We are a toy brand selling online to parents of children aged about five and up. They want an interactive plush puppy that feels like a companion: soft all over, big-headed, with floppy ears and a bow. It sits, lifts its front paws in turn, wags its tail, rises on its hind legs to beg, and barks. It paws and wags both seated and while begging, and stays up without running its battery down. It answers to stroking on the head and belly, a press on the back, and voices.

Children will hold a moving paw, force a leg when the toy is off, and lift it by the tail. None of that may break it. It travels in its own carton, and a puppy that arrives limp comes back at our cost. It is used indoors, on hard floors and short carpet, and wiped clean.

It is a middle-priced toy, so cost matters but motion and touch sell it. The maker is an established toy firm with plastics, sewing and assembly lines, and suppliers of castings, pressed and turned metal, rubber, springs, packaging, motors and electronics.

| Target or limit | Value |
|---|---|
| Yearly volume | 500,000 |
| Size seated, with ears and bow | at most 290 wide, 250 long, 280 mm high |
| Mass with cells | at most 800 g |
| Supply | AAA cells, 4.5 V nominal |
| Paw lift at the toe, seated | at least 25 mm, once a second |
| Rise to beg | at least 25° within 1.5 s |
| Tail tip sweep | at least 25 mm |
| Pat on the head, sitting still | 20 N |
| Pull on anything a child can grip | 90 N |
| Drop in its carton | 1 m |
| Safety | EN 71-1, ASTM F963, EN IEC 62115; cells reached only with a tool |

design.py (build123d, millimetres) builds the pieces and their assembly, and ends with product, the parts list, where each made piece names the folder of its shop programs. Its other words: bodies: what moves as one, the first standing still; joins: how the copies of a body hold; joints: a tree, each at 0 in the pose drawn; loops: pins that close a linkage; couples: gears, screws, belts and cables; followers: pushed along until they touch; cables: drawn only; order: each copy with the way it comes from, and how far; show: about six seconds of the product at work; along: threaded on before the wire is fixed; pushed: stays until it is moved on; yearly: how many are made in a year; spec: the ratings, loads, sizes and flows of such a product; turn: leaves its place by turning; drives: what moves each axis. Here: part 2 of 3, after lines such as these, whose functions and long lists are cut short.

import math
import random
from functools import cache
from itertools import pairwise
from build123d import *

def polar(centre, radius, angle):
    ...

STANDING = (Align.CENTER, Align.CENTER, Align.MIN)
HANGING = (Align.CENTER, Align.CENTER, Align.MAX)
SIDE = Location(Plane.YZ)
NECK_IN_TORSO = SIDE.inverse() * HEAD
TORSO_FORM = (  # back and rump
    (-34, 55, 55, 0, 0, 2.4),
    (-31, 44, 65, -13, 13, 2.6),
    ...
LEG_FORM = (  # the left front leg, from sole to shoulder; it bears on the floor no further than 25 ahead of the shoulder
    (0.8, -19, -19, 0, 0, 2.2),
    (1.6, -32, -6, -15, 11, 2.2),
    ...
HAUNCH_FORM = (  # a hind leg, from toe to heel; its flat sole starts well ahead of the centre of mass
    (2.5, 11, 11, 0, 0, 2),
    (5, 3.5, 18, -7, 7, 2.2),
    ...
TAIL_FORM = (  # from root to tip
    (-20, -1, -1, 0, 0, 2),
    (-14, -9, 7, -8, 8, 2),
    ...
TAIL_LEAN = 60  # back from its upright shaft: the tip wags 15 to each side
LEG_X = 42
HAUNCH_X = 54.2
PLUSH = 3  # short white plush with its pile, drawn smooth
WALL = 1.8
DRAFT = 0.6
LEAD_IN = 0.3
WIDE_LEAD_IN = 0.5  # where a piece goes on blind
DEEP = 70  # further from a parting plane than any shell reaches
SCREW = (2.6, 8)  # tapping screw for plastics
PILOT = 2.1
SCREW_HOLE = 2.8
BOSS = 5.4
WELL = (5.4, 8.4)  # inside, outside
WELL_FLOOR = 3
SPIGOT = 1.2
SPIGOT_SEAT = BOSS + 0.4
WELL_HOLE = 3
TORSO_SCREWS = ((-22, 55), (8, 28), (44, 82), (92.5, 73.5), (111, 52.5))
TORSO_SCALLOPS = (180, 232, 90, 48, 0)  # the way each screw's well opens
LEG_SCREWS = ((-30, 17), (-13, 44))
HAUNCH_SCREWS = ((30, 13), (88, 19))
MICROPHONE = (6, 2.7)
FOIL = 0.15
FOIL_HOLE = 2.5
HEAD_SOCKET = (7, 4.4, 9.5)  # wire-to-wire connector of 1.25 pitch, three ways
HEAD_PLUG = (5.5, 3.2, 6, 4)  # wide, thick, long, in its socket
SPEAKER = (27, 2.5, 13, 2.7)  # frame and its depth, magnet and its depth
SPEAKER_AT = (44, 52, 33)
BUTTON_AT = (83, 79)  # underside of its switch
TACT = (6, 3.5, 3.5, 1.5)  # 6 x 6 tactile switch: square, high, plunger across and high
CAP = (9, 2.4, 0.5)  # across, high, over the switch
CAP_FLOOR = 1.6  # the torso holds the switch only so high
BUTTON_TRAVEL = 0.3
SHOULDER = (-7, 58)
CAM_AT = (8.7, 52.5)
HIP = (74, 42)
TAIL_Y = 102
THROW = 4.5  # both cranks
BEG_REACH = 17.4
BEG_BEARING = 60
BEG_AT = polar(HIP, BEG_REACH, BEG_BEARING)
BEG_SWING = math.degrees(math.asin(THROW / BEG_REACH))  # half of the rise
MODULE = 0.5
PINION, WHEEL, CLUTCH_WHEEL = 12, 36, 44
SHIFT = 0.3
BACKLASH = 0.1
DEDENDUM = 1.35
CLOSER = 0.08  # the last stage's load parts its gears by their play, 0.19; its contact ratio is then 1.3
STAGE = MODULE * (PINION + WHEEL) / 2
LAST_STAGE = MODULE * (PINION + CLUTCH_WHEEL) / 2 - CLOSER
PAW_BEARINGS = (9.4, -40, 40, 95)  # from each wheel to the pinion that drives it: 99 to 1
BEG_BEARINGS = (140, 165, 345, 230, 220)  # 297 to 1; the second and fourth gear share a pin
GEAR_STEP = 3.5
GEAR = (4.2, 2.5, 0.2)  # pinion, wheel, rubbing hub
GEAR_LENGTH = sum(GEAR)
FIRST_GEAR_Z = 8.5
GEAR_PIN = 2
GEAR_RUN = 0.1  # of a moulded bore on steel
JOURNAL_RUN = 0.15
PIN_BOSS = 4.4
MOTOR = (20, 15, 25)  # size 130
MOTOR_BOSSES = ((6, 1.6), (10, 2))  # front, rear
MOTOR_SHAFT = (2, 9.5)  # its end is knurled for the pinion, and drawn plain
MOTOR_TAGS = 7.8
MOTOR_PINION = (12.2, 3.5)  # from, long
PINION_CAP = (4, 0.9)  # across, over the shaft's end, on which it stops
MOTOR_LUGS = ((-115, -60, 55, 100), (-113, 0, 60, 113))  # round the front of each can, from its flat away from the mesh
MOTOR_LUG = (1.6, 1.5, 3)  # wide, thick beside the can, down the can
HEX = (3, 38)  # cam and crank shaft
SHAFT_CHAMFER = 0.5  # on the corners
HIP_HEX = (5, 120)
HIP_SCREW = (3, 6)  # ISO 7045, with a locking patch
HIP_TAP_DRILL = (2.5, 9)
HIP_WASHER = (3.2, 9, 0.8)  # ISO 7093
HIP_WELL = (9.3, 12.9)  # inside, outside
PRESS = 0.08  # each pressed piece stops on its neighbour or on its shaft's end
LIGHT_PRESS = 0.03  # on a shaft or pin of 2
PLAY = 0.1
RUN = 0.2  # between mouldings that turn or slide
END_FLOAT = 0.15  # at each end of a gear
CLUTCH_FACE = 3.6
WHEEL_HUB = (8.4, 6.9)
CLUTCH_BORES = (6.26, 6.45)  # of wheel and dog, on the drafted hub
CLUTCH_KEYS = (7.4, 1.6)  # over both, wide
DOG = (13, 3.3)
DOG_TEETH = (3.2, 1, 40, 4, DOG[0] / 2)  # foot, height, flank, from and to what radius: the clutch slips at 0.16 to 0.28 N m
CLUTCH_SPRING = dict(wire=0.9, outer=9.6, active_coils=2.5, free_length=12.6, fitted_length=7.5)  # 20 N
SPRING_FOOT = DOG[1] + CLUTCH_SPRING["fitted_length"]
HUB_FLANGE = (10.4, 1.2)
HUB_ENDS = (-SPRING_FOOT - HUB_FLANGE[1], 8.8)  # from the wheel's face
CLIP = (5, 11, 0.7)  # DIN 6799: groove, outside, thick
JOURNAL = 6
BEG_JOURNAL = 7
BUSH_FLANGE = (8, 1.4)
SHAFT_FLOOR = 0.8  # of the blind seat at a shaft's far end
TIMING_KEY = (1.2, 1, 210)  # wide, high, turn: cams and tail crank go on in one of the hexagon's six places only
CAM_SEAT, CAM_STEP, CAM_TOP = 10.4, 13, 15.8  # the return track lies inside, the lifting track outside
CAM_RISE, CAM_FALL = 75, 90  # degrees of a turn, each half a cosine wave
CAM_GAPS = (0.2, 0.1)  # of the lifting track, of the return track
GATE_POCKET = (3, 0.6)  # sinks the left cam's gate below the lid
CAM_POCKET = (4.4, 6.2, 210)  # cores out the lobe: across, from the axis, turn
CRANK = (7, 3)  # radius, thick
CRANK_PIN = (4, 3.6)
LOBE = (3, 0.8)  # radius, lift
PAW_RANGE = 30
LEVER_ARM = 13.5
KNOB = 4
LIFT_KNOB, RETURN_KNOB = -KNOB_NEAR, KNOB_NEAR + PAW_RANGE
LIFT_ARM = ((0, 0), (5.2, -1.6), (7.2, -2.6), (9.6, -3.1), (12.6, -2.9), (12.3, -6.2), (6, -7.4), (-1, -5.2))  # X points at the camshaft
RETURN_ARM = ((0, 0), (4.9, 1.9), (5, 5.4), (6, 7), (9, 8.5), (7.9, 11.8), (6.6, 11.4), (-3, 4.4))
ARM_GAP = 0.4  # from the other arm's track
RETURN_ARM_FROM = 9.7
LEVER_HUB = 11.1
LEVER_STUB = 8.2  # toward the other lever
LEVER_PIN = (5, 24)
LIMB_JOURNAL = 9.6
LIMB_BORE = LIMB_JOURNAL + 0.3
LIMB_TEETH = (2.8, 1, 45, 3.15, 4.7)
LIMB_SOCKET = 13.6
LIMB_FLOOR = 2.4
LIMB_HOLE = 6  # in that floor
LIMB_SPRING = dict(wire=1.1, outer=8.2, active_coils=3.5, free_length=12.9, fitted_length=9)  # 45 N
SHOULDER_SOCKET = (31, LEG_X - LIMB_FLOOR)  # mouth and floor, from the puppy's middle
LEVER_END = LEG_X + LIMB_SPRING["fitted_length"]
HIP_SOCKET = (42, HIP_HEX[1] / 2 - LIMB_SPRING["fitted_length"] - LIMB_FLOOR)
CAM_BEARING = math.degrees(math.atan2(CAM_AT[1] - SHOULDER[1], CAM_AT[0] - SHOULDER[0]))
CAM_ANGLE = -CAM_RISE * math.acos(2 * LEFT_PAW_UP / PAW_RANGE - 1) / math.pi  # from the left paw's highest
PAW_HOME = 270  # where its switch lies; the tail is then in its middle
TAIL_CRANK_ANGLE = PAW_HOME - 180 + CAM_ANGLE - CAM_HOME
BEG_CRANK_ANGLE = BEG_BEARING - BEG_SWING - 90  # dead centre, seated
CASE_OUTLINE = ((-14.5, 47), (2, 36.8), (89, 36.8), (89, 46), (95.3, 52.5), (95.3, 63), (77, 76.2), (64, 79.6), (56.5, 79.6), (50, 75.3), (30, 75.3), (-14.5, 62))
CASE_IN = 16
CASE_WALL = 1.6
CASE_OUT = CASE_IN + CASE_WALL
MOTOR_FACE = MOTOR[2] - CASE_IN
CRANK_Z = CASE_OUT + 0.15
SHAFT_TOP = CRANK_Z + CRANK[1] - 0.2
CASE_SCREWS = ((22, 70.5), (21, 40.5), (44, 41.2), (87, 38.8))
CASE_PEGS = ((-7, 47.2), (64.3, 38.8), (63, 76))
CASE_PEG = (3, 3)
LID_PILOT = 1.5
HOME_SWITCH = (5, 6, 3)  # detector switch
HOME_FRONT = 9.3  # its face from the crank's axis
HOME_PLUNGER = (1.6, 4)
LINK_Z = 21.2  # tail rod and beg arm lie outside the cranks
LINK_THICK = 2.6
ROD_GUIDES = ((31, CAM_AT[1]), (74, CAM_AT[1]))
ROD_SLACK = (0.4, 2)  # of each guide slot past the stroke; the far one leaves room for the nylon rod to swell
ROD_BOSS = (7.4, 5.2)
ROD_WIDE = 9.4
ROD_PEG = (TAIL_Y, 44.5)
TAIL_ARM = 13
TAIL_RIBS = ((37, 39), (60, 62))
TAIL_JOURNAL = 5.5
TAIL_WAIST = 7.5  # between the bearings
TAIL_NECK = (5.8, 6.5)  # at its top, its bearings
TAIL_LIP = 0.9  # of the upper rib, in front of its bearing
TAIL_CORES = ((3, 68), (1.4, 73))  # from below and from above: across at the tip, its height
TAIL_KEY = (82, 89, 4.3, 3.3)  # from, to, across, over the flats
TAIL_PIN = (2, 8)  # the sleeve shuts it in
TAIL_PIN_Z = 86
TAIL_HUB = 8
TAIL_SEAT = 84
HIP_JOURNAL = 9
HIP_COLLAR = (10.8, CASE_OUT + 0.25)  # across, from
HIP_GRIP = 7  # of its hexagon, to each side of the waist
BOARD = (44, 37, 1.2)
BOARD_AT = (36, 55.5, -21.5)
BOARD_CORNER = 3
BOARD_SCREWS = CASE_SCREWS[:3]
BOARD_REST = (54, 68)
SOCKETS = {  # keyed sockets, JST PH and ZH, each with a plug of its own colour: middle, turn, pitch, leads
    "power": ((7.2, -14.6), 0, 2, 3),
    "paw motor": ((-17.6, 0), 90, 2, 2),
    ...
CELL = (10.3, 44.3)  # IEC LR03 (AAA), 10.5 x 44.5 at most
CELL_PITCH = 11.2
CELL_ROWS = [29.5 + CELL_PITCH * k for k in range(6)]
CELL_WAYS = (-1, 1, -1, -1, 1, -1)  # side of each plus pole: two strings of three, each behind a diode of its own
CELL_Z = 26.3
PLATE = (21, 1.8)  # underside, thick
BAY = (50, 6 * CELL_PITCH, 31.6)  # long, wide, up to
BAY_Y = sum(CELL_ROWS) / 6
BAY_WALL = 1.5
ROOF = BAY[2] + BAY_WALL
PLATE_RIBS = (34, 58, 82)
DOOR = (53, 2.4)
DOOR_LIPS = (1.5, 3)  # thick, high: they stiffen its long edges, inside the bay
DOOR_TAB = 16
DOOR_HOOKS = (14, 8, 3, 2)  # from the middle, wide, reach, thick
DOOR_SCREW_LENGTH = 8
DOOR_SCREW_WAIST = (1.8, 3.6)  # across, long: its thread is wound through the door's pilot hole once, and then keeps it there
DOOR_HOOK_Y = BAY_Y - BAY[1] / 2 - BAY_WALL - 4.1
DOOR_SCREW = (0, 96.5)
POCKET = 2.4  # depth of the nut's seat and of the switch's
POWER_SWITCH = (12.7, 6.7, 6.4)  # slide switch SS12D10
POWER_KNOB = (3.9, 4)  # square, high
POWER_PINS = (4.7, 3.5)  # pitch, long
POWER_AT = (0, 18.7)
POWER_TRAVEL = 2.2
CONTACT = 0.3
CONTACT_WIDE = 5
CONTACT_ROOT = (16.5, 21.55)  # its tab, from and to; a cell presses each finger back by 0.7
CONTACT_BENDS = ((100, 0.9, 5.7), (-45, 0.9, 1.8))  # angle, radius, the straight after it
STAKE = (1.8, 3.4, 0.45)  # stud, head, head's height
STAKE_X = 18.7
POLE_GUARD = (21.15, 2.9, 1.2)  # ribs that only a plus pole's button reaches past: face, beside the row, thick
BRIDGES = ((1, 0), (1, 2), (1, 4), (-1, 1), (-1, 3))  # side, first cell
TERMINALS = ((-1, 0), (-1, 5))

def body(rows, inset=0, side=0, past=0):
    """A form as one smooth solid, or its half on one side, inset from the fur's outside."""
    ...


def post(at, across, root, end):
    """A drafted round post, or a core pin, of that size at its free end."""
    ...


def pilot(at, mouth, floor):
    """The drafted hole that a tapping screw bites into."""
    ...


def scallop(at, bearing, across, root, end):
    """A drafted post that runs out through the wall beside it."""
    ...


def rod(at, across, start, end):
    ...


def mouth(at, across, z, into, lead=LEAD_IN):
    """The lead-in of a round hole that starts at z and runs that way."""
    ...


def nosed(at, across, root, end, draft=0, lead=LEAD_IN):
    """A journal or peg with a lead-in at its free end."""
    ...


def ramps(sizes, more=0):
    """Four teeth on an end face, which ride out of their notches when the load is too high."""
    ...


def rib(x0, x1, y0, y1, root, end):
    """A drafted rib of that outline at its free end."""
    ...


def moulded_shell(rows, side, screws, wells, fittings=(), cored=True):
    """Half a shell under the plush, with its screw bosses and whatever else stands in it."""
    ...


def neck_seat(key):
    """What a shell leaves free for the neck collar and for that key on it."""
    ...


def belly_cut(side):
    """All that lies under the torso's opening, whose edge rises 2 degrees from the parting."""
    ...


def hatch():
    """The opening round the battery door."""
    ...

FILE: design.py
def torso_half(side):
    y, z = BUTTON_AT
    half = TACT[0] / 2 + 0.03
    fittings = [post(at, CASE_PEG[0] + 3, side * DEEP, side * (CASE_OUT + 0.05)) for at in CASE_PEGS]
    fittings += [rib(TAIL_Y - TAIL_NECK[1] / 2 - TAIL_LIP, 130, low, high, side * DEEP, 0) for low, high in TAIL_RIBS]
    fittings += [rib(at - 0.7, at + 0.7, sum(PLATE) + PLAY, CELL_Z + 3, side * DEEP, side * (BAY[0] / 2 + BAY_WALL + 0.6)) for at in PLATE_RIBS]
    shelf = rib(y - half - 1.2, y + half + 1.2, z - 1.2, 100, side * DEEP, 0) - rib(y - half + 0.3, y + half - 0.3, z + 0.3, 101, -side, side * 32)
    fittings.append(shelf - rib(y - 10, y + 10, z + CAP_FLOOR, 101, -side, side * (CAP[0] / 2 + 1)))  # for the button's switch
    fittings.append(rib(0, 110, 0, PLATE[0] - 0.45, side * 34, 0) - hatch())  # ledge under the belly plate
    fittings.append(rib(DOOR_SCREW[1] + 1.5, 130, sum(PLATE) + POCKET + 0.15, sum(PLATE) + POCKET + 1.35, side * DEEP, 0))  # keeps the door's nut in its seat
    wells = list(zip(TORSO_SCREWS, TORSO_SCALLOPS))
    if side > 0:
        fittings += [scallop(*well, WELL[1], DEEP, 0) for well in wells]
        *at, ledge = SPEAKER_AT
        fittings.append(post(at, SPEAKER[0] + 3, DEEP, ledge - SPEAKER[1]) - post(at, SPEAKER[0] + PLAY, 0, ledge) - post(at, SPEAKER[0] - 3, 0, DEEP + 1))
    with BuildPart() as shell:
        add(moulded_shell(TORSO_FORM, side, TORSO_SCREWS * (side < 0), False, fittings))
        if side > 0:
            add([scallop(*well, WELL[0], DEEP, WELL_FLOOR) for well in wells], mode=Mode.SUBTRACT)
            add([rod(at, *size) for at in TORSO_SCREWS for size in ((WELL_HOLE, 0, WELL_FLOOR + 1), (SPIGOT_SEAT, -1, SPIGOT))], mode=Mode.SUBTRACT)
        add(belly_cut(side), mode=Mode.SUBTRACT)
        add(NECK_IN_TORSO * neck_seat(0), mode=Mode.SUBTRACT)
        add([post(at, CASE_PEG[0] + PLAY, side * DEEP, side * CASE_OUT) for at in CASE_PEGS], mode=Mode.SUBTRACT)
        add([mouth(at, CASE_PEG[0] + PLAY, side * (CASE_OUT + 0.05), side, WIDE_LEAD_IN) for at in CASE_PEGS], mode=Mode.SUBTRACT)
        add([rod(at, LIMB_JOURNAL + 1.4, 0, side * DEEP) for at in (SHOULDER, HIP)], mode=Mode.SUBTRACT)
        with Locations(Pos(TAIL_Y, TAIL_RIBS[0][0] - 0.6) * Rot(-90, 0, 0)):  # bearings of the tail's shaft
            Cylinder((TAIL_JOURNAL + RUN) / 2, 10, align=STANDING, mode=Mode.SUBTRACT)
        with Locations(Pos(TAIL_Y, TAIL_RIBS[1][0] - 0.6) * Rot(-90, 0, 0)):
            Cylinder(TAIL_NECK[1] / 2, 30, align=STANDING, mode=Mode.SUBTRACT)
        with Locations(Pos(y, z + CAP_FLOOR) * Rot(-90, 0, 0)):
            Cylinder(CAP[0] / 2 + 0.25, 20, align=STANDING, mode=Mode.SUBTRACT)
        with Locations(Pos(y, z - 4) * Rot(-90, 0, 0)):  # way for the button's leads
            Cylinder(FOIL_HOLE / 2, 12, mode=Mode.SUBTRACT)
        if side > 0:
            with BuildSketch(Plane.XY.offset(SPEAKER_AT[2])):  # grille
                with Locations(SPEAKER_AT[:2]):
                    Circle(1.4)
                    with PolarLocations(7.5, 8):
                        Circle(1.4)
            extrude(amount=10, mode=Mode.SUBTRACT)
    return shell.part


def make_left_torso():
    return torso_half(1)


def make_right_torso():
    return torso_half(-1)


def flatted(across, flats):
    """A round with two flats."""
    with BuildSketch() as outline:
        Circle(across / 2)
        Rectangle(flats, 2 * across, mode=Mode.INTERSECT)
    return outline.sketch


def socketed_shell(rows, screws, pivot, socket, middle, cored=True):
    """The inner shell of a leg, with the socket of its click joint: a bore for the journal, and notches in its floor."""
    rim, floor = (z - middle for z in socket)
    with BuildPart() as shell:
        add(moulded_shell(rows, -1, screws, False, [post(pivot, LIMB_SOCKET, -DEEP, floor + LIMB_FLOOR)], cored))
        add(post(pivot, LIMB_SOCKET - 0.5, floor - 1, rim))
        add([post(pivot, LIMB_BORE, rim, floor), mouth(pivot, LIMB_BORE, rim, 1, WIDE_LEAD_IN)], mode=Mode.SUBTRACT)
        add([rod(pivot, LIMB_HOLE, floor, floor + LIMB_FLOOR), Pos(*pivot, floor) * ramps(LIMB_TEETH, 0.03)], mode=Mode.SUBTRACT)
    return shell.part


def leg_shell(side, hand):
    """The outer (side 1) or inner shell of a front leg."""
    with BuildPart() as shell:
        add(moulded_shell(LEG_FORM, 1, LEG_SCREWS, True) if side > 0 else socketed_shell(LEG_FORM, LEG_SCREWS, SHOULDER, SHOULDER_SOCKET, LEG_X))
        if hand < 0:
            mirror(about=Plane.XY, mode=Mode.REPLACE)
    return shell.part


def make_left_leg_outer():
    return leg_shell(1, 1)


def make_left_leg_inner():
    return leg_shell(-1, 1)


def make_right_leg_outer():
    return leg_shell(1, -1)


def make_right_leg_inner():
    return leg_shell(-1, -1)


def hexagon(flats, turn=0):
    with BuildSketch() as outline:
        RegularPolygon(flats / 2, 6, major_radius=False, rotation=turn)
    return outline.sketch


def hexagon_mouth(flats, z, into, turn=0):
    """The lead-in of a hexagon seat that starts at z and runs that way."""
    ends = ((2 * LEAD_IN, z), (-2 * LEAD_IN, z + into * 2 * LEAD_IN))
    return Solid.make_loft([Pos(0, 0, level) * hexagon(flats + more, turn).wire() for more, level in ends], ruled=True)


def pressed_seat(start, end, turn=0):
    """A seat for the cam or crank shaft, which enters at start."""
    bore = Solid.extrude(Pos(0, 0, start) * hexagon(HEX[0] - PRESS, turn).face(), (0, 0, end - start))
    return [bore, hexagon_mouth(HEX[0] - PRESS, start, math.copysign(1, end - start), turn)]


def hip_bore(waist, end):
    """A drafted seat for the hip shaft, closest at its waist."""
    with BuildPart() as bore:
        with BuildSketch(Plane.XY.offset(waist)):
            with Locations(HIP):
                add(hexagon(HIP_HEX[0] + 0.02))
        extrude(amount=end - waist, taper=-DRAFT)
    return bore.part


def haunch_shell(side, hand):
    """The cover (side 1) or frame of a hind leg; spring, washer and screw go in through the cover's well."""
    with BuildPart() as shell:
        if side > 0:
            add(moulded_shell(HAUNCH_FORM, 1, HAUNCH_SCREWS, True, [post(HIP, HIP_WELL[1], DEEP, 0)]))
            add(post(HIP, HIP_WELL[0], 20, 0), mode=Mode.SUBTRACT)
        else:
            add(socketed_shell(HAUNCH_FORM, HAUNCH_SCREWS, HIP, HIP_SOCKET, HAUNCH_X, cored=False))
        if hand < 0:
            mirror(about=Plane.XY, mode=Mode.REPLACE)
    return shell.part


def make_left_haunch_cover():
    return haunch_shell(1, 1)


def make_left_haunch_frame():
    return haunch_shell(-1, 1)


def make_right_haunch_cover():
    return haunch_shell(1, -1)


def make_right_haunch_frame():
    return haunch_shell(-1, -1)


def make_button_cap():
    with BuildPart() as cap:
        Cylinder(CAP[0] / 2, CAP[1], align=STANDING)
        fillet(cap.edges().group_by(Axis.Z)[-1], 0.8)
        Cylinder((TACT[2] - PRESS) / 2, TACT[3] - CAP[2], align=STANDING, mode=Mode.SUBTRACT)
    return cap.part


# ================================================================ battery box
def stake_places():
    middles = [(side, first + 0.5) for side, first in BRIDGES] + list(TERMINALS)
    return [(side * STAKE_X, CELL_ROWS[0] + CELL_PITCH * cell) for side, cell in middles]


def hook_windows():
    """Through the plate and the bay's front wall."""
    x, half, rear = DOOR_HOOKS[0], DOOR_HOOKS[1] / 2 + 0.3, BAY_Y - BAY[1] / 2 + 0.3
    return [rib(side * x - half, side * x + half, DOOR_HOOK_Y - PLAY, rear, PLATE[0] - 1, sum(PLATE) + DOOR_HOOKS[3] + 1) for side in (-1, 1)]


def battery_box(staked):
    """The belly plate with its bay; its studs are melted over the contacts."""
    floor, top = PLATE[0], sum(PLATE)
    edge = (SIDE * body(TORSO_FORM, PLUSH + WALL + PLAY)).intersect(Plane.XY.offset(floor)).face()
    with BuildPart() as box:
        extrude(edge, PLATE[1], dir=(0, 0, 1))
        add(rib(-BAY[0] / 2 - BAY_WALL, BAY[0] / 2 + BAY_WALL, BAY_Y - BAY[1] / 2 - BAY_WALL, BAY_Y + BAY[1] / 2 + BAY_WALL, top - 1, ROOF))
        add(rib(-BAY[0] / 2, BAY[0] / 2, BAY_Y - BAY[1] / 2, BAY_Y + BAY[1] / 2, floor - 1, BAY[2]), mode=Mode.SUBTRACT)
        with BuildSketch(Plane.YZ):  # saddles between the cells
            for a, b in pairwise(CELL_ROWS):
                with Locations(((a + b) / 2, 0)):
                    Polygon((-2.6, BAY[2] + 0.5), (-0.5, CELL_Z + 2.4), (0.5, CELL_Z + 2.4), (2.6, BAY[2] + 0.5), align=None)
        extrude(amount=STAKE_X - 4, both=True)
        with BuildSketch(Plane.XY.offset(BAY[2] - 1)):  # windows for the contacts
            with Locations(*[(side * (BAY[0] / 2 - 2.35), y) for side in (-1, 1) for y in CELL_ROWS]):
                Rectangle(3.6, CONTACT_WIDE + 0.4)
        extrude(amount=4, mode=Mode.SUBTRACT)
        face, beside, thick = POLE_GUARD
        for y, way, side in ((y, way, side) for y, way in zip(CELL_ROWS, CELL_WAYS) for side in (-1, 1)):
            edges = sorted((way * face, way * (BAY[0] / 2 + 0.5))) + sorted((y + side * beside, y + side * (beside + thick)))
            add(rib(*edges, BAY[2] + 0.5, CELL_Z - 2))
        with BuildSketch(Plane.XY.offset(top)):  # pocket of the power switch, seat of the nut
            with Locations(POWER_AT):
                Rectangle(POWER_SWITCH[0] + 2.4, POWER_SWITCH[1] + 2.4)
                Rectangle(POWER_SWITCH[0] + PLAY, POWER_SWITCH[1] + PLAY, mode=Mode.SUBTRACT)
            with Locations(DOOR_SCREW):
                Circle(4.4)
                add(hexagon(5 + PLAY), mode=Mode.SUBTRACT)
        extrude(amount=POCKET)
        with BuildSketch(Plane.XY.offset(floor)):
            with Locations(POWER_AT):
                Rectangle(POWER_KNOB[0] + POWER_TRAVEL + 0.6, POWER_KNOB[0] + 0.6)
            with Locations(DOOR_SCREW):
                Circle(SCREW_HOLE / 2)
        extrude(amount=PLATE[1], mode=Mode.SUBTRACT)
        add(hook_windows(), mode=Mode.SUBTRACT)
        stud, head, high = STAKE
        for at in stake_places():
            add(rod(at, stud, ROOF, ROOF + CONTACT + (high if staked else high * (head / stud) ** 2)))
            if staked:
                add(rod(at, head, ROOF + CONTACT, ROOF + CONTACT + high))
    return box.part


def make_battery_box():
    return battery_box(True)


def make_battery_door():
    """Its two hooks pass up through the plate and slide forward over it; the screw holds the other end."""
    under, top = PLATE[0] - DOOR[1], sum(PLATE) + PLAY
    front, rear = BAY_Y - BAY[1] / 2 - BAY_WALL, BAY_Y + BAY[1] / 2 + BAY_WALL
    hook, (beside, wide, reach, thick), (lip, high) = DOOR_HOOK_Y, DOOR_HOOKS, DOOR_LIPS
    with BuildPart() as door:
        with BuildSketch(Plane.XY.offset(under)):
            with Locations((0, (front + rear) / 2)):
                RectangleRounded(DOOR[0], rear - front, 3)
            with Locations((0, DOOR_SCREW[1] - 3.5)):
                RectangleRounded(DOOR_TAB, 13, 3)
            with Locations(DOOR_SCREW):
                Circle(PILOT / 2, mode=Mode.SUBTRACT)
        extrude(amount=DOOR[1])
        for side in (-1, 1):
            edges = sorted((side * (BAY[0] / 2 - RUN), side * (BAY[0] / 2 - RUN - lip)))
            add(rib(*edges, front + 2 * BAY_WALL, rear - 2 * BAY_WALL, PLATE[0], PLATE[0] + high))
            with BuildSketch(Plane.YZ.offset(side * beside)):
                Polygon((front + 1, under), (front + 1, PLATE[0]), (hook + thick + 0.2, PLATE[0]), (hook + thick, top + thick), (hook - reach, top + thick),
                        (hook - reach, top + LEAD_IN), (hook - reach + LEAD_IN, top), (hook, top), (hook + 0.1, under), align=None)
            extrude(amount=wide / 2, both=True)
    return door.part


def contact(cells):
    """A tab on the bay's roof with a spring finger for each cell; the tab's underside is at Z = 0."""
    point, heading, faces = Vector(CONTACT_ROOT[1], 0), 0, []
    for angle, radius, straight in CONTACT_BENDS:
        out = Vector(polar((0, 0), 1, heading + 90))
        centre = point - out * radius if angle > 0 else point + out * (radius + CONTACT)
        turned = [[centre + (point + out * t - centre).rotate(Axis.Z, -angle * k / 2) for k in range(3)] for t in (0, CONTACT)]
        heading -= angle
        run = Vector(*polar((0, 0), straight, heading))
        faces.append([edge for side in turned for edge in (Edge.make_three_point_arc(*side), Edge.make_line(side[2], side[2] + run))])
        point, ends = turned[0][2] + run, [side[2] + run for side in turned]
    rims = [Edge.make_line(*ends), Edge.make_line((CONTACT_ROOT[1], 0), (CONTACT_ROOT[1], CONTACT))]
    finger = Plane.XZ * Face(Wire([edge for edges in faces for edge in edges] + rims))
    rows = [CELL_PITCH * k for k in range(cells)]
    with BuildPart() as part:
        with BuildSketch():
            with Locations((CONTACT_ROOT[0], -CONTACT_WIDE / 2)):
                Rectangle(CONTACT_ROOT[1] - CONTACT_ROOT[0] - 1, rows[-1] + CONTACT_WIDE, align=Align.MIN)
            with Locations(*[(CONTACT_ROOT[1] - 0.5, y) for y in rows]):
                Rectangle(1, CONTACT_WIDE)
            with Locations((STAKE_X, rows[-1] / 2)):
                Circle(STAKE[0] / 2 + 0.05, mode=Mode.SUBTRACT)
        extrude(amount=CONTACT)
        for y in rows:
            extrude(Pos(0, y) * finger, CONTACT_WIDE / 2, both=True)
    return part.part


def make_bridge_contact():
    return contact(2)


def make_end_contact():
    return contact(1)


# ================================================================ gear trains
def gear_train(output, bearings, angle):
    """Place and turn of each gear from the clutch wheel back to the motor, so that all teeth mesh."""
    gears, teeth, reach = [(output, angle)], CLUTCH_WHEEL, LAST_STAGE
    for bearing in bearings:
        at, turn = gears[-1]
        gears.append((polar(at, reach, bearing), bearing + 180 + 180 / PINION - (turn - bearing) * teeth / PINION))
        teeth, reach = WHEEL, STAGE
    levels = [FIRST_GEAR_Z - GEAR_STEP * k for k in reversed(range(len(bearings) - 1))]
    return [(at, turn % 360, z) for (at, turn), z in zip(gears, [levels[0] + PLAY, *levels, MOTOR_PINION[0]])]


PAW_TRAIN = gear_train(CAM_AT, PAW_BEARINGS, CAM_ANGLE)
BEG_TRAIN = gear_train(BEG_AT, BEG_BEARINGS, BEG_CRANK_ANGLE - 30)
GEARS = PAW_TRAIN[1:-1] + BEG_TRAIN[1:-1]
SHARED_PIN = (BEG_TRAIN[1][0], BEG_TRAIN[1][2], BEG_TRAIN[3][2] + GEAR_LENGTH)
PINS = [(at, z, z + GEAR_LENGTH) for at, _, z in (*PAW_TRAIN[1:-1], BEG_TRAIN[2], BEG_TRAIN[4])] + [SHARED_PIN]
MOTORS = ((PAW_TRAIN[-1][0], PAW_BEARINGS[-1]), (BEG_TRAIN[-1][0], BEG_BEARINGS[-1]))
HOMES = ((CAM_AT, PAW_HOME), (BEG_AT, BEG_CRANK_ANGLE + 180))
PIN_LENGTHS = [14] * 5 + [20]
BEG_HUB = [BEG_TRAIN[0][2] + z for z in HUB_ENDS]
CASE_BEARING = BEG_HUB[0] - END_FLOAT
FAR_END = HEX[1] - SHAFT_TOP


def teeth_outline(teeth):
    """Involute teeth of 20 degrees; pinions are shifted out, wheels in."""
    shift, pressure = SHIFT if teeth == PINION else -SHIFT, math.radians(20)
    pitch = MODULE * teeth / 2
    base, root, tip = pitch * math.cos(pressure), pitch - MODULE * (DEDENDUM - shift), pitch + MODULE * (1 + shift)
    thinner = BACKLASH / 4 + (teeth == CLUTCH_WHEEL) * CLOSER * math.tan(pressure)

    def flank(radius, side, middle):
        roll = math.acos(min(base / radius, 1))
        half = (math.pi / 2 + 2 * shift * math.tan(pressure)) / teeth - thinner / pitch + math.tan(pressure) - pressure - math.tan(roll) + roll
        return polar((0, 0), radius, middle + side * math.degrees(half))

    foot, edges = max(base, root), []
    for k in range(teeth):
        middle = 360 * k / teeth
        for side in (-1, 1):
            edges.append(Edge.make_three_point_arc(*[flank(radius, side, middle) for radius in (foot, (foot + tip) / 2, tip)]))
            if foot > root:
                edges.append(Edge.make_line(flank(root, side, middle), flank(foot, side, middle)))
        edges.append(Edge.make_line(flank(tip, -1, middle), flank(tip, 1, middle)))
        edges.append(Edge.make_line(flank(root, 1, middle), flank(root, -1, middle + 360 / teeth)))
    face = Face(Wire(edges))
    return face if face.normal_at().Z > 0 else -face


def make_motor_pinion():
    deep = MOTOR_FACE + MOTOR_SHAFT[1] - MOTOR_PINION[0]
    with BuildPart() as pinion:
        extrude(teeth_outline(PINION), MOTOR_PINION[1])
        add(nosed((0, 0), PINION_CAP[0], MOTOR_PINION[1], deep + PINION_CAP[1]))
        add([rod((0, 0), MOTOR_SHAFT[0] - LIGHT_PRESS, 0, deep), mouth((0, 0), MOTOR_SHAFT[0] - LIGHT_PRESS, 0, 1)], mode=Mode.SUBTRACT)
    return pinion.part


def make_compound_gear():
    with BuildPart() as gear:
        extrude(teeth_outline(PINION), GEAR[0])
        extrude(Pos(0, 0, GEAR[0]) * teeth_outline(WHEEL), GEAR[1])
        add(rod((0, 0), PIN_BOSS, GEAR[0], GEAR_LENGTH))
        Hole((GEAR_PIN + GEAR_RUN) / 2)
        add(mouth((0, 0), GEAR_PIN + GEAR_RUN, 0, 1), mode=Mode.SUBTRACT)
    return gear.part


def make_clutch_wheel():
    """It rides on the hub, and drives it through the dog."""
    with BuildPart() as wheel:
        extrude(teeth_outline(CLUTCH_WHEEL), CLUTCH_FACE)
        add(post((0, 0), WHEEL_HUB[0], CLUTCH_FACE, WHEEL_HUB[1]))
        add([ramps(DOG_TEETH, 0.03), mouth((0, 0), CLUTCH_BORES[0], 0, 1)], mode=Mode.SUBTRACT)
        Hole(CLUTCH_BORES[0] / 2)
    return wheel.part


def timing_key(z, way, turn=0, more=0, reach=JOURNAL / 2 - PLAY):
    """A lug beside one flat of the hexagon, or with more its notch."""
    wide, high, angle = TIMING_KEY
    key = rib(HEX[0] / 2 + (-PLAY if more else 0.4), reach + more, -wide / 2 - more, wide / 2 + more, z, z + way * (high + 1.5 * more))
    return key.rotate(Axis.Z, angle + turn)


def make_clutch_hub():
    """Spring, dog and wheel lie between its flange and a clip, so the spring's thrust stays within it; a notch in each end times a cam."""
    (foot, top), groove = HUB_ENDS, WHEEL_HUB[1]
    with BuildPart() as hub:
        add(rod((0, 0), HUB_FLANGE[0], foot, -SPRING_FOOT))
        for turn in (45, 135):
            add(rib(-CLUTCH_KEYS[0] / 2, CLUTCH_KEYS[0] / 2, -CLUTCH_KEYS[1] / 2, CLUTCH_KEYS[1] / 2, -SPRING_FOOT, -PLAY).rotate(Axis.Z, turn))
        add(nosed((0, 0), JOURNAL, -SPRING_FOOT, top, DRAFT))
        add(rod((0, 0), JOURNAL + 1, groove, groove + CLIP[2] + 0.05) - rod((0, 0), CLIP[0], 0, top), mode=Mode.SUBTRACT)
        add([post((0, 0), HEX[0] + 0.7, foot, 0), mouth((0, 0), HEX[0] + 0.1, 0, 1), *pressed_seat(-PLAY, top)], mode=Mode.SUBTRACT)
        add([timing_key(top, -1, 0, PLAY, JOURNAL), timing_key(foot, 1, 180, PLAY)], mode=Mode.SUBTRACT)
    return hub.part


def make_clutch_dog():
    """It slides on the hub's keys, far enough from the axis not to bind under torque."""
    with BuildPart() as dog:
        Cylinder(DOG[0] / 2 + 0.3, DOG[1], align=HANGING)
        add(ramps(DOG_TEETH))
        with BuildSketch():  # its keyways lie between the ramps
            Circle(CLUTCH_BORES[1] / 2)
            for turn in (45, 135):
                Rectangle(*[size + RUN + PLAY for size in CLUTCH_KEYS], rotation=turn)
        extrude(amount=-DOG[1], mode=Mode.SUBTRACT)
        add(mouth((0, 0), CLUTCH_BORES[1], -DOG[1], 1), mode=Mode.SUBTRACT)
    return dog.part


def coil(spring, length):
    with BuildPart() as tube:
        Cylinder(spring["outer"] / 2, length, align=STANDING)
        Hole(spring["outer"] / 2 - spring["wire"])
    return tube.part


def make_clutch_spring():
    return coil(CLUTCH_SPRING, CLUTCH_SPRING["fitted_length"])


def make_limb_spring():
    return coil(LIMB_SPRING, LIMB_SPRING["fitted_length"])


def shaft_end(flats):
    """The radius of a hexagon shaft's end face."""
    return round(flats / math.sqrt(3) - SHAFT_CHAMFER, 2)


def hexagon_shaft(flats, length):
    end = shaft_end(flats)
    with BuildPart() as shaft:
        extrude(hexagon(flats), length)
        with BuildSketch(Plane.XZ):  # a chamfer at each end
            Polygon((0, 0), (end, 0), (end + 1, 1), (end + 1, length - 1), (end, length), (0, length), align=None)
        revolve(axis=Axis.Z, mode=Mode.INTERSECT)
    return shaft.part


def make_hexagon_shaft():
    return hexagon_shaft(*HEX)


def make_hip_shaft():
    """Both ends are tapped."""
    with BuildPart() as shaft:
        add(hexagon_shaft(*HIP_HEX))
        for end in shaft.faces().filter_by(Plane.XY):
            with Locations(end):
                Hole(HIP_TAP_DRILL[0] / 2, HIP_TAP_DRILL[1])
                Hole(HIP_SCREW[0] / 2, HIP_SCREW[1] + 1)
    return shaft.part


def teardrop(radius, nose, reach):
    """A circle and a smaller one, reach along X, joined by their tangents."""
    angle = math.degrees(math.acos((radius - nose) / reach))
    with BuildSketch() as outline:
        with BuildLine():
            ThreePointArc(polar((0, 0), radius, angle), (-radius, 0), polar((0, 0), radius, -angle))
            Line(polar((0, 0), radius, -angle), polar((reach, 0), nose, -angle))
            ThreePointArc(polar((reach, 0), nose, -angle), (reach + nose, 0), polar((reach, 0), nose, angle))
            Line(polar((reach, 0), nose, angle), polar((0, 0), radius, angle))
        make_face()
    return outline.sketch


def paw_lift(turn):
    """How far a paw is raised when its cam is that far past the top."""
    turn = (turn + 180) % 360 - 180
    return PAW_RANGE * (1 + math.cos(math.pi * min(abs(turn) / (CAM_FALL if turn > 0 else CAM_RISE), 1))) / 2


def cam_track(knob, gap):
    """What that knob of the lever leaves standing in one turn: a smooth stroke of short arcs, and the dwell."""

    def centre(turn):
        return (Vector(polar(SHOULDER, LEVER_ARM, CAM_BEARING + knob - paw_lift(turn))) - Vector(CAM_AT)).rotate(Axis.Z, -turn)

    def touch(turn):
        return centre(turn) + (centre(turn + 0.01) - centre(turn - 0.01)).normalized().rotate(Axis.Z, -90) * (KNOB / 2 + gap)

    turns = [*range(-CAM_RISE, CAM_FALL + 1, 5), 360 - CAM_RISE]
    track = Face(Wire([Edge.make_three_point_arc(touch(a), touch((a + b) / 2), touch(b)) for a, b in pairwise(turns)]))
    return track if track.normal_at().Z > 0 else -track


def paw_cam(hand):
    """The outer track lifts the leg; the inner one brings it back and locks it upright for over half a turn."""
    lobe = polar((0, 0), *CAM_POCKET[1:])
    with BuildPart() as cam:
        extrude(Pos(0, 0, CAM_SEAT) * cam_track(RETURN_KNOB, CAM_GAPS[1]), CAM_STEP - CAM_SEAT)
        extrude(Pos(0, 0, CAM_STEP) * cam_track(LIFT_KNOB, CAM_GAPS[0]), CAM_TOP - CAM_STEP)
        add(timing_key(CAM_SEAT, -1))
        add(post(lobe, CAM_POCKET[0], CAM_SEAT, CAM_STEP), mode=Mode.SUBTRACT)
        if hand > 0:
            add([*pressed_seat(CAM_SEAT, CAM_TOP), timing_key(CAM_TOP, -1, 0, PLAY)], mode=Mode.SUBTRACT)
            add(post(lobe, GATE_POCKET[0], CAM_TOP, CAM_TOP - GATE_POCKET[1]), mode=Mode.SUBTRACT)
        else:
            add(nosed((0, 0), JOURNAL, CAM_TOP, FAR_END + SHAFT_FLOOR))
            add(pressed_seat(CAM_SEAT, FAR_END), mode=Mode.SUBTRACT)
            mirror(about=Plane.XY, mode=Mode.REPLACE)
    return cam.part


def make_left_paw_cam():
    return paw_cam(1)


def make_right_paw_cam():
    return paw_cam(-1)


def make_shaft_bush():
    """From the beg clutch's hub to the journal in the lid."""
    foot, flange = BEG_HUB[1], CAM_TOP - BUSH_FLANGE[1]
    with BuildPart() as bush:
        add([post((0, 0), JOURNAL, flange, foot), rod((0, 0), BUSH_FLANGE[0], flange, CAM_TOP), nosed((0, 0), JOURNAL, CAM_TOP, FAR_END + SHAFT_FLOOR)])
        add([post((0, 0), HEX[0] + 0.7, foot, CAM_SEAT), mouth((0, 0), HEX[0] + 0.1, CAM_SEAT, 1), *pressed_seat(CAM_SEAT - PLAY, FAR_END)], mode=Mode.SUBTRACT)
    return bush.part

def crank(journal, hub, turn, timed=False):
    """Its long hub is the journal in the gearbox's wall; the lobe opposite its pin presses the home switch."""
    with BuildPart() as part:
        extrude(Rot(0, 0, 180) * teardrop(CRANK[0], LOBE[0], CRANK[0] + LOBE[1] - LOBE[0]), CRANK[1])
        add([nosed((THROW, 0), CRANK_PIN[0] - 0.06, CRANK[1], CRANK[1] + CRANK_PIN[1], DRAFT), nosed((0, 0), journal, 0, -hub)])
        if timed:
            add(timing_key(-hub, -1, turn, reach=journal / 2 - LEAD_IN - PLAY))
        add(pressed_seat(-hub, CRANK[1], turn), mode=Mode.SUBTRACT)
    return part.part


def make_tail_crank():
    return crank(JOURNAL, CRANK_Z - CAM_TOP, CAM_ANGLE - TAIL_CRANK_ANGLE, timed=True)


def make_beg_crank():
    return crank(BEG_JOURNAL, CRANK_Z + BEG_HUB[0], 30)


def leg_lever(hand):
    """A fork with a knob on each track of its cam; its hub is the shoulder's shaft, and ends in the teeth of the click joint."""
    top, floor = CASE_IN - PLAY, SHOULDER_SOCKET[1]
    arms = ((LIFT_ARM, LIFT_KNOB, CAM_STEP + ARM_GAP, top), (RETURN_ARM, RETURN_KNOB, RETURN_ARM_FROM, CAM_STEP - ARM_GAP))
    with BuildPart() as lever:
        for outline, knob, low, high in arms:
            with BuildSketch(Plane((*SHOULDER, low), x_dir=(*polar((0, 0), 1, CAM_BEARING), 0), z_dir=(0, 0, 1))):
                Polygon(*(outline if knob > 0 else outline[::-1]), align=None)
                with Locations(polar((0, 0), LEVER_ARM, knob)):
                    Circle(KNOB / 2)
            extrude(amount=high - low)
        raised = Vector(SHOULDER) + (Vector(CAM_AT) - Vector(SHOULDER)).rotate(Axis.Z, PAW_RANGE)
        add(rod((raised.X, raised.Y), HUB_FLANGE[0] + 1, 0, CAM_SEAT + RUN), mode=Mode.SUBTRACT)  # the return knob passes the clutch's flange
        add([post(SHOULDER, LEVER_HUB, CAM_STEP, end) for end in (RETURN_ARM_FROM, top)] + [post(SHOULDER, LEVER_STUB, RETURN_ARM_FROM, PLAY / 2)])
        add([post(SHOULDER, LIMB_JOURNAL, top, floor), nosed(SHOULDER, BOSS, floor, LEVER_END, DRAFT), Pos(*SHOULDER, floor) * ramps(LIMB_TEETH)])
        add([post(SHOULDER, LEVER_PIN[0] + PLAY, 0, LEVER_PIN[1] / 2 + 0.3), mouth(SHOULDER, LEVER_PIN[0] + RUN, PLAY / 2, 1, WIDE_LEAD_IN)], mode=Mode.SUBTRACT)
        add([post(SHOULDER, 4, LEVER_PIN[1] / 2, floor - 2.5), pilot(SHOULDER, LEVER_END, LEVER_END - SCREW[1] - 1.5)], mode=Mode.SUBTRACT)
        if hand < 0:
            mirror(about=Plane.XY, mode=Mode.REPLACE)
    return lever.part


def make_left_lever():
    return leg_lever(1)


def make_right_lever():
    return leg_lever(-1)


def hip_sleeve():
    """A journal in the gearbox's wall that ends in the teeth of a click joint; the two butt in the middle, and so take the springs' thrust."""
    (collar, shoulder), waist, end, relief = HIP_COLLAR, LINK_Z + LINK_THICK, HIP_SOCKET[1], HIP_HEX[0] + 0.95
    with BuildPart() as sleeve:
        add(nosed(HIP, HIP_JOURNAL - 2 * shoulder * math.tan(math.radians(DRAFT)), shoulder, 0, DRAFT))
        add([post(HIP, collar, LINK_Z, shoulder), post(HIP, LIMB_JOURNAL, LINK_Z, end), Pos(*HIP, end) * ramps(LIMB_TEETH)])
        for way, far in ((-1, 0), (1, end)):
            step = waist + way * HIP_GRIP
            add([hip_bore(waist, step), post(HIP, relief, far, step), mouth(HIP, relief - 2 * WIDE_LEAD_IN, step, -way, WIDE_LEAD_IN)], mode=Mode.SUBTRACT)
    return sleeve.part


def make_hip_bush():
    return hip_sleeve()


def make_beg_arm():
    """Keyed to the hip shaft: the beg crank climbs round in its slot and lifts the torso."""
    with BuildPart() as arm:
        with BuildSketch(Plane.XY.offset(-LINK_Z)):
            with Locations(Pos(HIP) * Rot(0, 0, BEG_BEARING - BEG_SWING)):
                add(teardrop(HIP_COLLAR[0] / 2 + 1, CRANK_PIN[0] / 2 + 2.6, BEG_REACH + THROW))
                Circle(HIP_JOURNAL / 2, mode=Mode.SUBTRACT)
                with Locations((BEG_REACH, 0)):
                    SlotCenterToCenter(2 * THROW + 0.4, CRANK_PIN[0] + RUN, mode=Mode.SUBTRACT)
        extrude(amount=-LINK_THICK)
        add(hip_sleeve().mirror(Plane.XY))
    return arm.part


# ================================================================ tail
def make_tail_rod():
    """A yoke for the crank, two guide slots, and a peg for the fork of the tail's shaft."""
    last = ROD_GUIDES[-1]
    knee, ankle = (last[0] + 10, last[1]), (ROD_PEG[0] - 4.5, ROD_PEG[1])
    with BuildPart() as bar:
        with BuildSketch(Plane.XY.offset(LINK_Z)):
            for a, b, wide in ((CAM_AT, knee, ROD_WIDE), (knee, ankle, 6.5), (ankle, ROD_PEG, 5)):
                SlotCenterPoint((Vector(a) + Vector(b)) / 2, b, wide)
            with Locations(CAM_AT):
                SlotCenterToCenter(2 * THROW, 10.4, rotation=90)
                SlotCenterToCenter(2 * THROW + 0.4, CRANK_PIN[0] + RUN, rotation=90, mode=Mode.SUBTRACT)
            for guide, slack in zip(ROD_GUIDES, ROD_SLACK):
                with Locations(guide):
                    SlotCenterToCenter(2 * THROW + slack, ROD_BOSS[1] + RUN, mode=Mode.SUBTRACT)
        extrude(amount=LINK_THICK)
        add(nosed(ROD_PEG, 2.9, LINK_Z, TAIL_ARM - 3, DRAFT, WIDE_LEAD_IN))
    return bar.part


def tail_shaft_blank():
    """Upright, about Z: a fork for the rod's peg between two bearings, and two flats for the spine."""
    (foot, low), (high, _) = TAIL_RIBS
    start, end, across, flats = TAIL_KEY
    prongs = [(TAIL_ARM, side * 2.95) for side in (-1, 1)]
    with BuildPart() as shaft:
        with BuildSketch(Plane.XY.offset(low + 0.25)):
            add(teardrop(TAIL_WAIST / 2 + 0.4, 3, TAIL_ARM))
            with Locations((TAIL_ARM, 0)):
                SlotCenterToCenter(5.9, 3.6, rotation=90)
        extrude(amount=2.2)
        add(rod((0, 0), TAIL_JOURNAL, foot, low + 1))
        add(post((0, 0), TAIL_WAIST, low + 1, high - RUN))
        add(post((0, 0), TAIL_NECK[0], high - 1, start))
        add([post(at, 2.3, low + 1, ROD_PEG[1] + 2) for at in prongs])
        extrude(Pos(0, 0, end) * flatted(across, flats), start - end, taper=-DRAFT)
        add([post((0, 0), core, root, tip) for (core, tip), root in zip(TAIL_CORES, (foot, end))], mode=Mode.SUBTRACT)
    return shaft.part


def make_tail_shaft():
    with BuildPart() as shaft:
        add(tail_shaft_blank())
        with Locations(Pos(0, 0, TAIL_PIN_Z) * Rot(0, 90, 0)):
            Cylinder((TAIL_PIN[0] - LIGHT_PRESS) / 2, TAIL_PIN[1], mode=Mode.SUBTRACT)
    return shaft.part


def make_tail_spine():
    """A soft blade that folds under a knock, on a hub that is pinned to the shaft's flats."""
    start, end, across, flats = TAIL_KEY
    blade = body(TAIL_FORM, PLUSH + 0.1).intersect(Plane.XY.offset(1.4)).face().rotate(Axis.Z, -TAIL_LEAN)
    with BuildPart() as spine:
        extrude(blade, 2.8, dir=(0, 0, -1))
        split(bisect_by=Plane((0, 1, 0), z_dir=(0, 1, 0)))
        with Locations(Pos(0, start - TAIL_SEAT + 0.2) * Rot(-90, 0, 0)):
            Cone(TAIL_HUB / 2 - 0.2, TAIL_HUB / 2 + 0.2, end - start + 1.6, align=STANDING)
        with BuildSketch(Plane((0, end - TAIL_SEAT, 0), x_dir=(0, 0, 1), z_dir=(0, -1, 0))):
            add(flatted(across, flats))
        extrude(amount=10, taper=-DRAFT, mode=Mode.SUBTRACT)
        with Locations((0, TAIL_PIN_Z - TAIL_SEAT)):
            Cylinder(TAIL_PIN[0] / 2, 2 * TAIL_HUB, mode=Mode.SUBTRACT)
    return spine.part


# ================================================================ gearbox
def case_outline(more, z):
    with BuildSketch() as outline:
        Polygon(*CASE_OUTLINE, align=None)
        offset(amount=more, kind=Kind.INTERSECTION)
        fillet(outline.vertices(), 2.5)
    return Pos(0, 0, z) * outline.sketch.face()


RIM_FLARE = 2 * CASE_IN * math.tan(math.radians(DRAFT))


def home_pocket(home, side):
    """A wall round three sides of a home switch."""
    at, angle = home
    long, wide, high = HOME_SWITCH
    with BuildPart() as pocket:
        with BuildSketch(Plane.XY.offset(side * CASE_OUT)):
            with Locations(Pos(at) * Rot(0, 0, angle) * Pos(HOME_FRONT, 0)):
                Rectangle(long + 2.2, wide + 2.4, align=(Align.MIN, Align.CENTER))
                Rectangle(long + 0.02, wide + 0.04, align=(Align.MIN, Align.CENTER), mode=Mode.SUBTRACT)
        extrude(amount=side * (high - 0.5))
    return pocket.part


def wall_fittings(side):
    """What case and lid both carry outside: pegs for the torso, and the shoulder's bearing."""
    return [nosed(at, CASE_PEG[0], side * CASE_OUT, side * (CASE_OUT + CASE_PEG[1])) for at in CASE_PEGS] + [
        rod(SHOULDER, LIMB_JOURNAL + 3.6, side * CASE_OUT, side * (CASE_OUT + 2))]


def wall_bores(side):
    """The bearings in one wall, each with a lead-in on the side from which its journal comes."""
    lever = LIMB_JOURNAL + 2 * (SHOULDER_SOCKET[1] - CASE_IN) * math.tan(math.radians(DRAFT))
    bearings = (  # place, journal, the wall's inner end, whether the journal comes from inside
        (SHOULDER, lever, CASE_IN, True), (HIP, HIP_JOURNAL, CASE_IN - LID_PILOT, False), (CAM_AT, JOURNAL, CASE_IN, side < 0),
        (BEG_AT, JOURNAL, CASE_IN, True) if side > 0 else (BEG_AT, BEG_JOURNAL, -CASE_BEARING, False),
    )
    bores = []
    for at, journal, inner, inside in bearings:
        entry = (side * inner, side) if inside else (side * CASE_OUT, -side)
        bores += [rod(at, journal + JOURNAL_RUN, side * inner, side * LINK_Z), mouth(at, journal + JOURNAL_RUN, *entry)]
    return bores


def motor_lug(at, bearing, turn):
    """It hangs from the lid, holds the can's front face down, and centres the can."""
    wide, thick, deep = MOTOR_LUG
    can = (MOTOR[1] if turn == 0 else MOTOR[0]) / 2 + 0.04
    face, foot = MOTOR_FACE + 0.05, MOTOR_FACE - deep
    corners = [(can - 1.4, CASE_IN), (can - 1.3, face), (can, face), (can, foot + 1.2), (can + 0.7, foot), (can + thick, foot), (can + thick + 0.12, CASE_IN)]
    sides = [[(r, side * (wide / 2 + (z - foot) * math.tan(math.radians(DRAFT))), z) for r, z in corners] for side in (-1, 1)]
    return Pos(at) * Rot(0, 0, bearing + turn) * Solid.make_loft([Wire.make_polygon(points) for points in sides], ruled=True)


def pin_ends(pin, length):
    _, foot, top = pin
    return (foot + top - length) / 2, (foot + top + length) / 2


def make_gearbox_case():
    with BuildPart() as case:
        loft([case_outline(CASE_WALL, -CASE_OUT), case_outline(CASE_WALL + RIM_FLARE, CASE_IN)], ruled=True)
        loft([case_outline(0, -CASE_IN), case_outline(RIM_FLARE, CASE_IN)], ruled=True, mode=Mode.SUBTRACT)
        add([post(at, BOSS, -CASE_IN, CASE_IN) for at in CASE_SCREWS])
        add([rib(y - 1.5, y + 1.5, CASE_OUTLINE[1][1] - 0.6, z - 2, -CASE_IN, CASE_IN - 1) for y, z in CASE_SCREWS[1:3]])  # tied to the wall
        add([post(at, PIN_BOSS, -CASE_IN, foot - END_FLOAT) for at, foot, _ in PINS])
        add(post(BEG_AT, BEG_JOURNAL + 3, -CASE_IN, CASE_BEARING))
        for at, bearing in MOTORS:  # cradles
            places = [Vector(at) + Vector(spot).rotate(Axis.Z, bearing) for spot in ((-9.25, -5.5), (-9.25, 5.5), (0, 11.75))]
            add([nosed((p.X, p.Y), 3, -CASE_IN, 0, DRAFT, WIDE_LEAD_IN) for p in places])
        add([post(at, BOSS, -CASE_OUT, BOARD_AT[2]) for at in BOARD_SCREWS] + [post(BOARD_REST, 3, -CASE_OUT, BOARD_AT[2])])
        add(wall_fittings(-1) + [home_pocket(HOMES[1], -1)])
        add(wall_bores(-1), mode=Mode.SUBTRACT)
        for at in CASE_SCREWS:
            add([pilot(at, CASE_IN, -1), pilot(at, BOARD_AT[2] if at in BOARD_SCREWS else -CASE_OUT, -2.5)], mode=Mode.SUBTRACT)
        for pin, length in zip(PINS, PIN_LENGTHS):
            low = pin_ends(pin, length)[0]
            add([rod(pin[0], GEAR_PIN + 0.03, low, CASE_IN), post(pin[0], 1.9, -LINK_Z, low - 1.5)], mode=Mode.SUBTRACT)
            add(mouth(pin[0], GEAR_PIN + 0.03, pin[1] - END_FLOAT, -1), mode=Mode.SUBTRACT)
        with BuildSketch(Plane.XY.offset(-CASE_OUT)):  # each motor's rear boss and tags
            for at, bearing in MOTORS:
                with Locations(Pos(at) * Rot(0, 0, bearing)):
                    Circle(MOTOR_BOSSES[1][0] / 2 + 0.04)
                    with Locations((0, -MOTOR_TAGS), (0, MOTOR_TAGS)):
                        Rectangle(3, 2.2)
        extrude(amount=CASE_WALL, mode=Mode.SUBTRACT)
        add([mouth(at, MOTOR_BOSSES[1][0] + 0.08, -CASE_IN, -1) for at, _ in MOTORS], mode=Mode.SUBTRACT)
    return case.part


def make_gearbox_lid():
    pilot_ends = ((RIM_FLARE - PLAY, CASE_IN), (RIM_FLARE - PLAY - 0.02, CASE_IN - LID_PILOT + 0.7), (RIM_FLARE - PLAY - LEAD_IN, CASE_IN - LID_PILOT))
    with BuildPart() as lid:
        loft([case_outline(*end) for end in pilot_ends], ruled=True)  # pilot in the case's mouth
        extrude(case_outline(RIM_FLARE - 1.2, CASE_IN), LID_PILOT, dir=(0, 0, -1), mode=Mode.SUBTRACT)
        add([rod(at, BOSS + 0.4, 0, CASE_IN) for at in CASE_SCREWS] + [rib(-DEEP, SHOULDER[0] + LEVER_HUB, SHOULDER[1] - 7, DEEP, 0, CASE_IN)], mode=Mode.SUBTRACT)
        with Locations(*[(y, z - 3, CASE_IN) for y, z in CASE_SCREWS[1:3]]):  # and clear of its ribs
            Box(4, 6, LID_PILOT, align=HANGING, mode=Mode.SUBTRACT)
        extrude(case_outline(CASE_WALL + RIM_FLARE, CASE_IN), CASE_WALL, dir=(0, 0, 1))
        add([post(at, PIN_BOSS, CASE_OUT + 2.4 * (top > 12), top + END_FLOAT) for at, _, top in PINS])
        add([motor_lug(at, bearing, turn) for (at, bearing), turns in zip(MOTORS, MOTOR_LUGS) for turn in turns])
        for at in ROD_GUIDES:
            add([post(at, ROD_BOSS[0], CASE_OUT, LINK_Z - PLAY), nosed(at, ROD_BOSS[1] - 0.05, CASE_OUT, LINK_Z + LINK_THICK + PLAY, DRAFT)])
        add(wall_fittings(1) + [home_pocket(HOMES[0], 1)])
        add(wall_bores(1), mode=Mode.SUBTRACT)
        add([rod(at, SCREW_HOLE, 0, LINK_Z) for at in CASE_SCREWS], mode=Mode.SUBTRACT)
        add([pilot(at, LINK_Z + LINK_THICK + PLAY, CASE_IN - 1) for at in ROD_GUIDES], mode=Mode.SUBTRACT)
        add([rod(at, PINION_CAP[0] + 1.6, CASE_IN - 1, LINK_Z) for at, _ in MOTORS], mode=Mode.SUBTRACT)  # the motors' shafts turn free
        for pin, length in zip(PINS, PIN_LENGTHS):
            add([rod(pin[0], GEAR_PIN + 0.03, 0, pin_ends(pin, length)[1] + PLAY), mouth(pin[0], GEAR_PIN + 0.03, pin[2] + END_FLOAT, 1, WIDE_LEAD_IN)], mode=Mode.SUBTRACT)
    return lid.part


def board_holes():
    return [(BOARD_AT[0] - y, z - BOARD_AT[1]) for y, z in BOARD_SCREWS]


def socket_pin(name, number):
    middle, turn, pitch, leads = SOCKETS[name]
    return polar(middle, pitch * (number - (leads + 1) / 2), turn)


def make_main_board():
    with BuildPart() as board:
        with BuildSketch():
            RectangleRounded(*BOARD[:2], BOARD_CORNER)
            with Locations(*board_holes()):
                Circle(SCREW_HOLE / 2, mode=Mode.SUBTRACT)
        extrude(amount=BOARD[2])
    return board.part


# ================================================================ bought pieces
def turned(*profile):
    with BuildPart() as part:
        with BuildSketch(Plane.XZ):
            Polygon(*profile, align=None)
        revolve(axis=Axis.Z)
    return part.part


def cross_headed(*profile):
    """A screw turned from that profile, with a cross recess in its head."""
    with BuildPart() as screw:
        add(turned(*profile))
        with BuildSketch(Plane.XY.offset(profile[-1][1])):
            Rectangle(2.6, 0.6)
            Rectangle(0.6, 2.6)
        extrude(amount=-1.1, mode=Mode.SUBTRACT)
    return screw.part


def tapping_shank():
    across, length = SCREW
    return (0, -length), (0.25, -length), (across / 2, 0.8 * across - length), (across / 2, 0)


def make_tapping_screw():
    return cross_headed(*tapping_shank(), (2.45, 0), (2.45, 1.25), (1.65, 2.16), (0, 2.16))


def make_washer_head_screw():
    return cross_headed(*tapping_shank(), (3.8, 0), (3.8, 0.6), (2.45, 0.6), (2.45, 1.4), (1.65, 2.2), (0, 2.2))


def make_door_screw():
    (waist, long), tip = DOOR_SCREW_WAIST, -DOOR_SCREW_LENGTH
    shank = (0, tip), (0.95, tip), (1.25, tip + 0.3), (1.25, -long - 0.3), (waist / 2, -long), (waist / 2, 0)
    return cross_headed(*shank, (2.5, 0), (2.5, 0.94), (1.45, 2.1), (0, 2.1))


def make_hip_screw():
    across, length = HIP_SCREW
    return cross_headed((0, -length), (1.15, -length), (across / 2, 0.36 - length), (across / 2, 0), (2.8, 0), (2.8, 1.08), (1.6, 2.4), (0, 2.4))


def make_hip_washer():
    bore, across, thick = HIP_WASHER
    with BuildPart() as washer:
        Cylinder(across / 2, thick, align=STANDING)
        Hole(bore / 2)
    return washer.part


def make_clutch_clip():
    groove, across, thick = CLIP
    with BuildPart() as clip:
        Cylinder(across / 2, thick, align=STANDING)
        Hole(groove / 2)
        Box(across, 0.82 * groove, 2 * thick, align=(Align.MIN, Align.CENTER, Align.CENTER), mode=Mode.SUBTRACT)
    return clip.part


def make_door_nut():
    with BuildPart() as nut:
        extrude(hexagon(5), 2)
        Hole(1.25)
    return nut.part


def dowel(across, length):
    return turned((0, 0), (0.4 * across, 0), (across / 2, 0.1 * across), (across / 2, length - 0.1 * across), (0.4 * across, length), (0, length))


def make_gear_pin():
    return dowel(GEAR_PIN, PIN_LENGTHS[0])


def make_long_gear_pin():
    return dowel(GEAR_PIN, PIN_LENGTHS[-1])


def make_shoulder_pin():
    return dowel(*LEVER_PIN)


def make_tail_pin():
    return dowel(*TAIL_PIN)


def make_cell():
    r, long = CELL[0] / 2, CELL[1]
    return turned((0, 0), (r - 0.4, 0), (r, 0.5), (r, long - 1.7), (r - 0.4, long - 1.2), (1.85, long - 1.2), (1.85, long), (0, long))


def make_motor_can():
    """Size 130, its front face at Z = 0."""
    (front, proud), (rear, back) = MOTOR_BOSSES
    with BuildPart() as can:
        extrude(flatted(*MOTOR[:2]), -MOTOR[2])
        add([rod((0, 0), front, 0, proud), rod((0, 0), rear, -MOTOR[2] - back, -MOTOR[2])])
        with Locations(*[(0, side * MOTOR_TAGS, -MOTOR[2]) for side in (-1, 1)]):
            Box(2, 0.4, 3, align=HANGING)
        add(rod((0, 0), MOTOR_SHAFT[0] + 0.04, -MOTOR[2] - 0.05, proud), mode=Mode.SUBTRACT)
        add(rod((0, 0), 13, -18, -4), mode=Mode.SUBTRACT)
    return can.part


def make_motor_rotor():
    with BuildPart() as rotor:
        add([rod((0, 0), MOTOR_SHAFT[0], -MOTOR[2], MOTOR_SHAFT[1]), rod((0, 0), 12.4, -17.9, -4.1)])
    return rotor.part


def make_home_switch():
    """It stands on Z = 0, along X from the axis of its crank."""
    long, wide, high = HOME_SWITCH
    with BuildPart() as switch:
        with Locations((HOME_FRONT + long / 2, 0)):
            Box(long, wide, high, align=STANDING)
        with Locations((HOME_FRONT, 0, high / 2)):
            Cylinder(HOME_PLUNGER[0] / 2 + 0.03, 2 * (CRANK[0] + LOBE[1] + HOME_PLUNGER[1] + 0.4 - HOME_FRONT), rotation=(0, 90, 0), mode=Mode.SUBTRACT)
    return switch.part


def make_home_plunger():
    with BuildPart() as plunger:
        with Locations(Pos(CRANK[0] + LOBE[1], 0, HOME_SWITCH[2] / 2) * Rot(0, 90, 0)):
            Cylinder(HOME_PLUNGER[0] / 2, HOME_PLUNGER[1], align=STANDING)
        fillet(plunger.edges().filter_by(GeomType.CIRCLE).sort_by(Axis.X)[0], 0.6)
    return plunger.part


def make_button_switch():
    with BuildPart() as switch:
        Box(TACT[0], TACT[0], TACT[1], align=STANDING)
        add(rod((0, 0), TACT[2] + 0.06, TACT[1] - 1 - BUTTON_TRAVEL, TACT[1]), mode=Mode.SUBTRACT)
    return switch.part


def make_button_plunger():
    with BuildPart() as plunger:
        add(rod((0, 0), TACT[2], TACT[1] - 1, TACT[1] + TACT[3]))
    return plunger.part


def make_power_switch():
    with BuildPart() as switch:
        Box(*POWER_SWITCH, align=STANDING)
        Box(POWER_KNOB[0] + POWER_TRAVEL + 0.04, POWER_KNOB[0] + 0.06, 2, align=STANDING, mode=Mode.SUBTRACT)
        with Locations(*[(k * POWER_PINS[0], 0, POWER_SWITCH[2]) for k in (-1, 0, 1)]):
            Box(0.8, 1.3, POWER_PINS[1], align=STANDING)
    return switch.part


def make_power_slider():
    with BuildPart() as slider:
        with Locations((POWER_TRAVEL / 2, 0, 1.97)):
            Box(POWER_KNOB[0], POWER_KNOB[0], POWER_KNOB[1] + 1.97, align=HANGING)
    return slider.part


def make_speaker():
    frame, deep, magnet, back = SPEAKER
    return turned((0, -deep - back), (magnet / 2, -deep - back), (magnet / 2, -deep), (frame / 2, -deep), (frame / 2, 0), (frame / 2 - 1.4, 0), (4, -1.6), (0, -0.9))


def make_microphone():
    with BuildPart() as capsule:
        Cylinder(MICROPHONE[0] / 2, MICROPHONE[1], align=HANGING)
    return capsule.part


def plug_section(more=0):
    """A cut corner keys it."""
    x, y = HEAD_PLUG[0] / 2 + more, HEAD_PLUG[1] / 2 + more
    with BuildSketch() as outline:
        Polygon((-x, -y), (x, -y), (x, y - 0.8), (x - 0.8, y), (-x, y), align=None)
    return outline.sketch


def make_head_socket():
    with BuildPart() as socket:
        Box(*HEAD_SOCKET, align=HANGING)
        extrude(Pos(0, 0, -HEAD_SOCKET[2]) * plug_section(0.02), HEAD_PLUG[3], mode=Mode.SUBTRACT)
    return socket.part


def make_head_plug():
    with BuildPart() as plug:
        extrude(Pos(0, 0, HEAD_PLUG[3] - HEAD_SOCKET[2]) * plug_section(), -HEAD_PLUG[2])
    return plug.part


def touch_foil(rows, plane, size, inset):
    """Copper tape stuck on a shell, that far under the fur's outside."""
    with BuildPart() as foil:
        with BuildSketch(plane):
            RectangleRounded(*size, 4)
        extrude(amount=DEEP)
        add(body(rows, inset), mode=Mode.INTERSECT)
        add(body(rows, inset + FOIL), mode=Mode.SUBTRACT)
    return foil.part
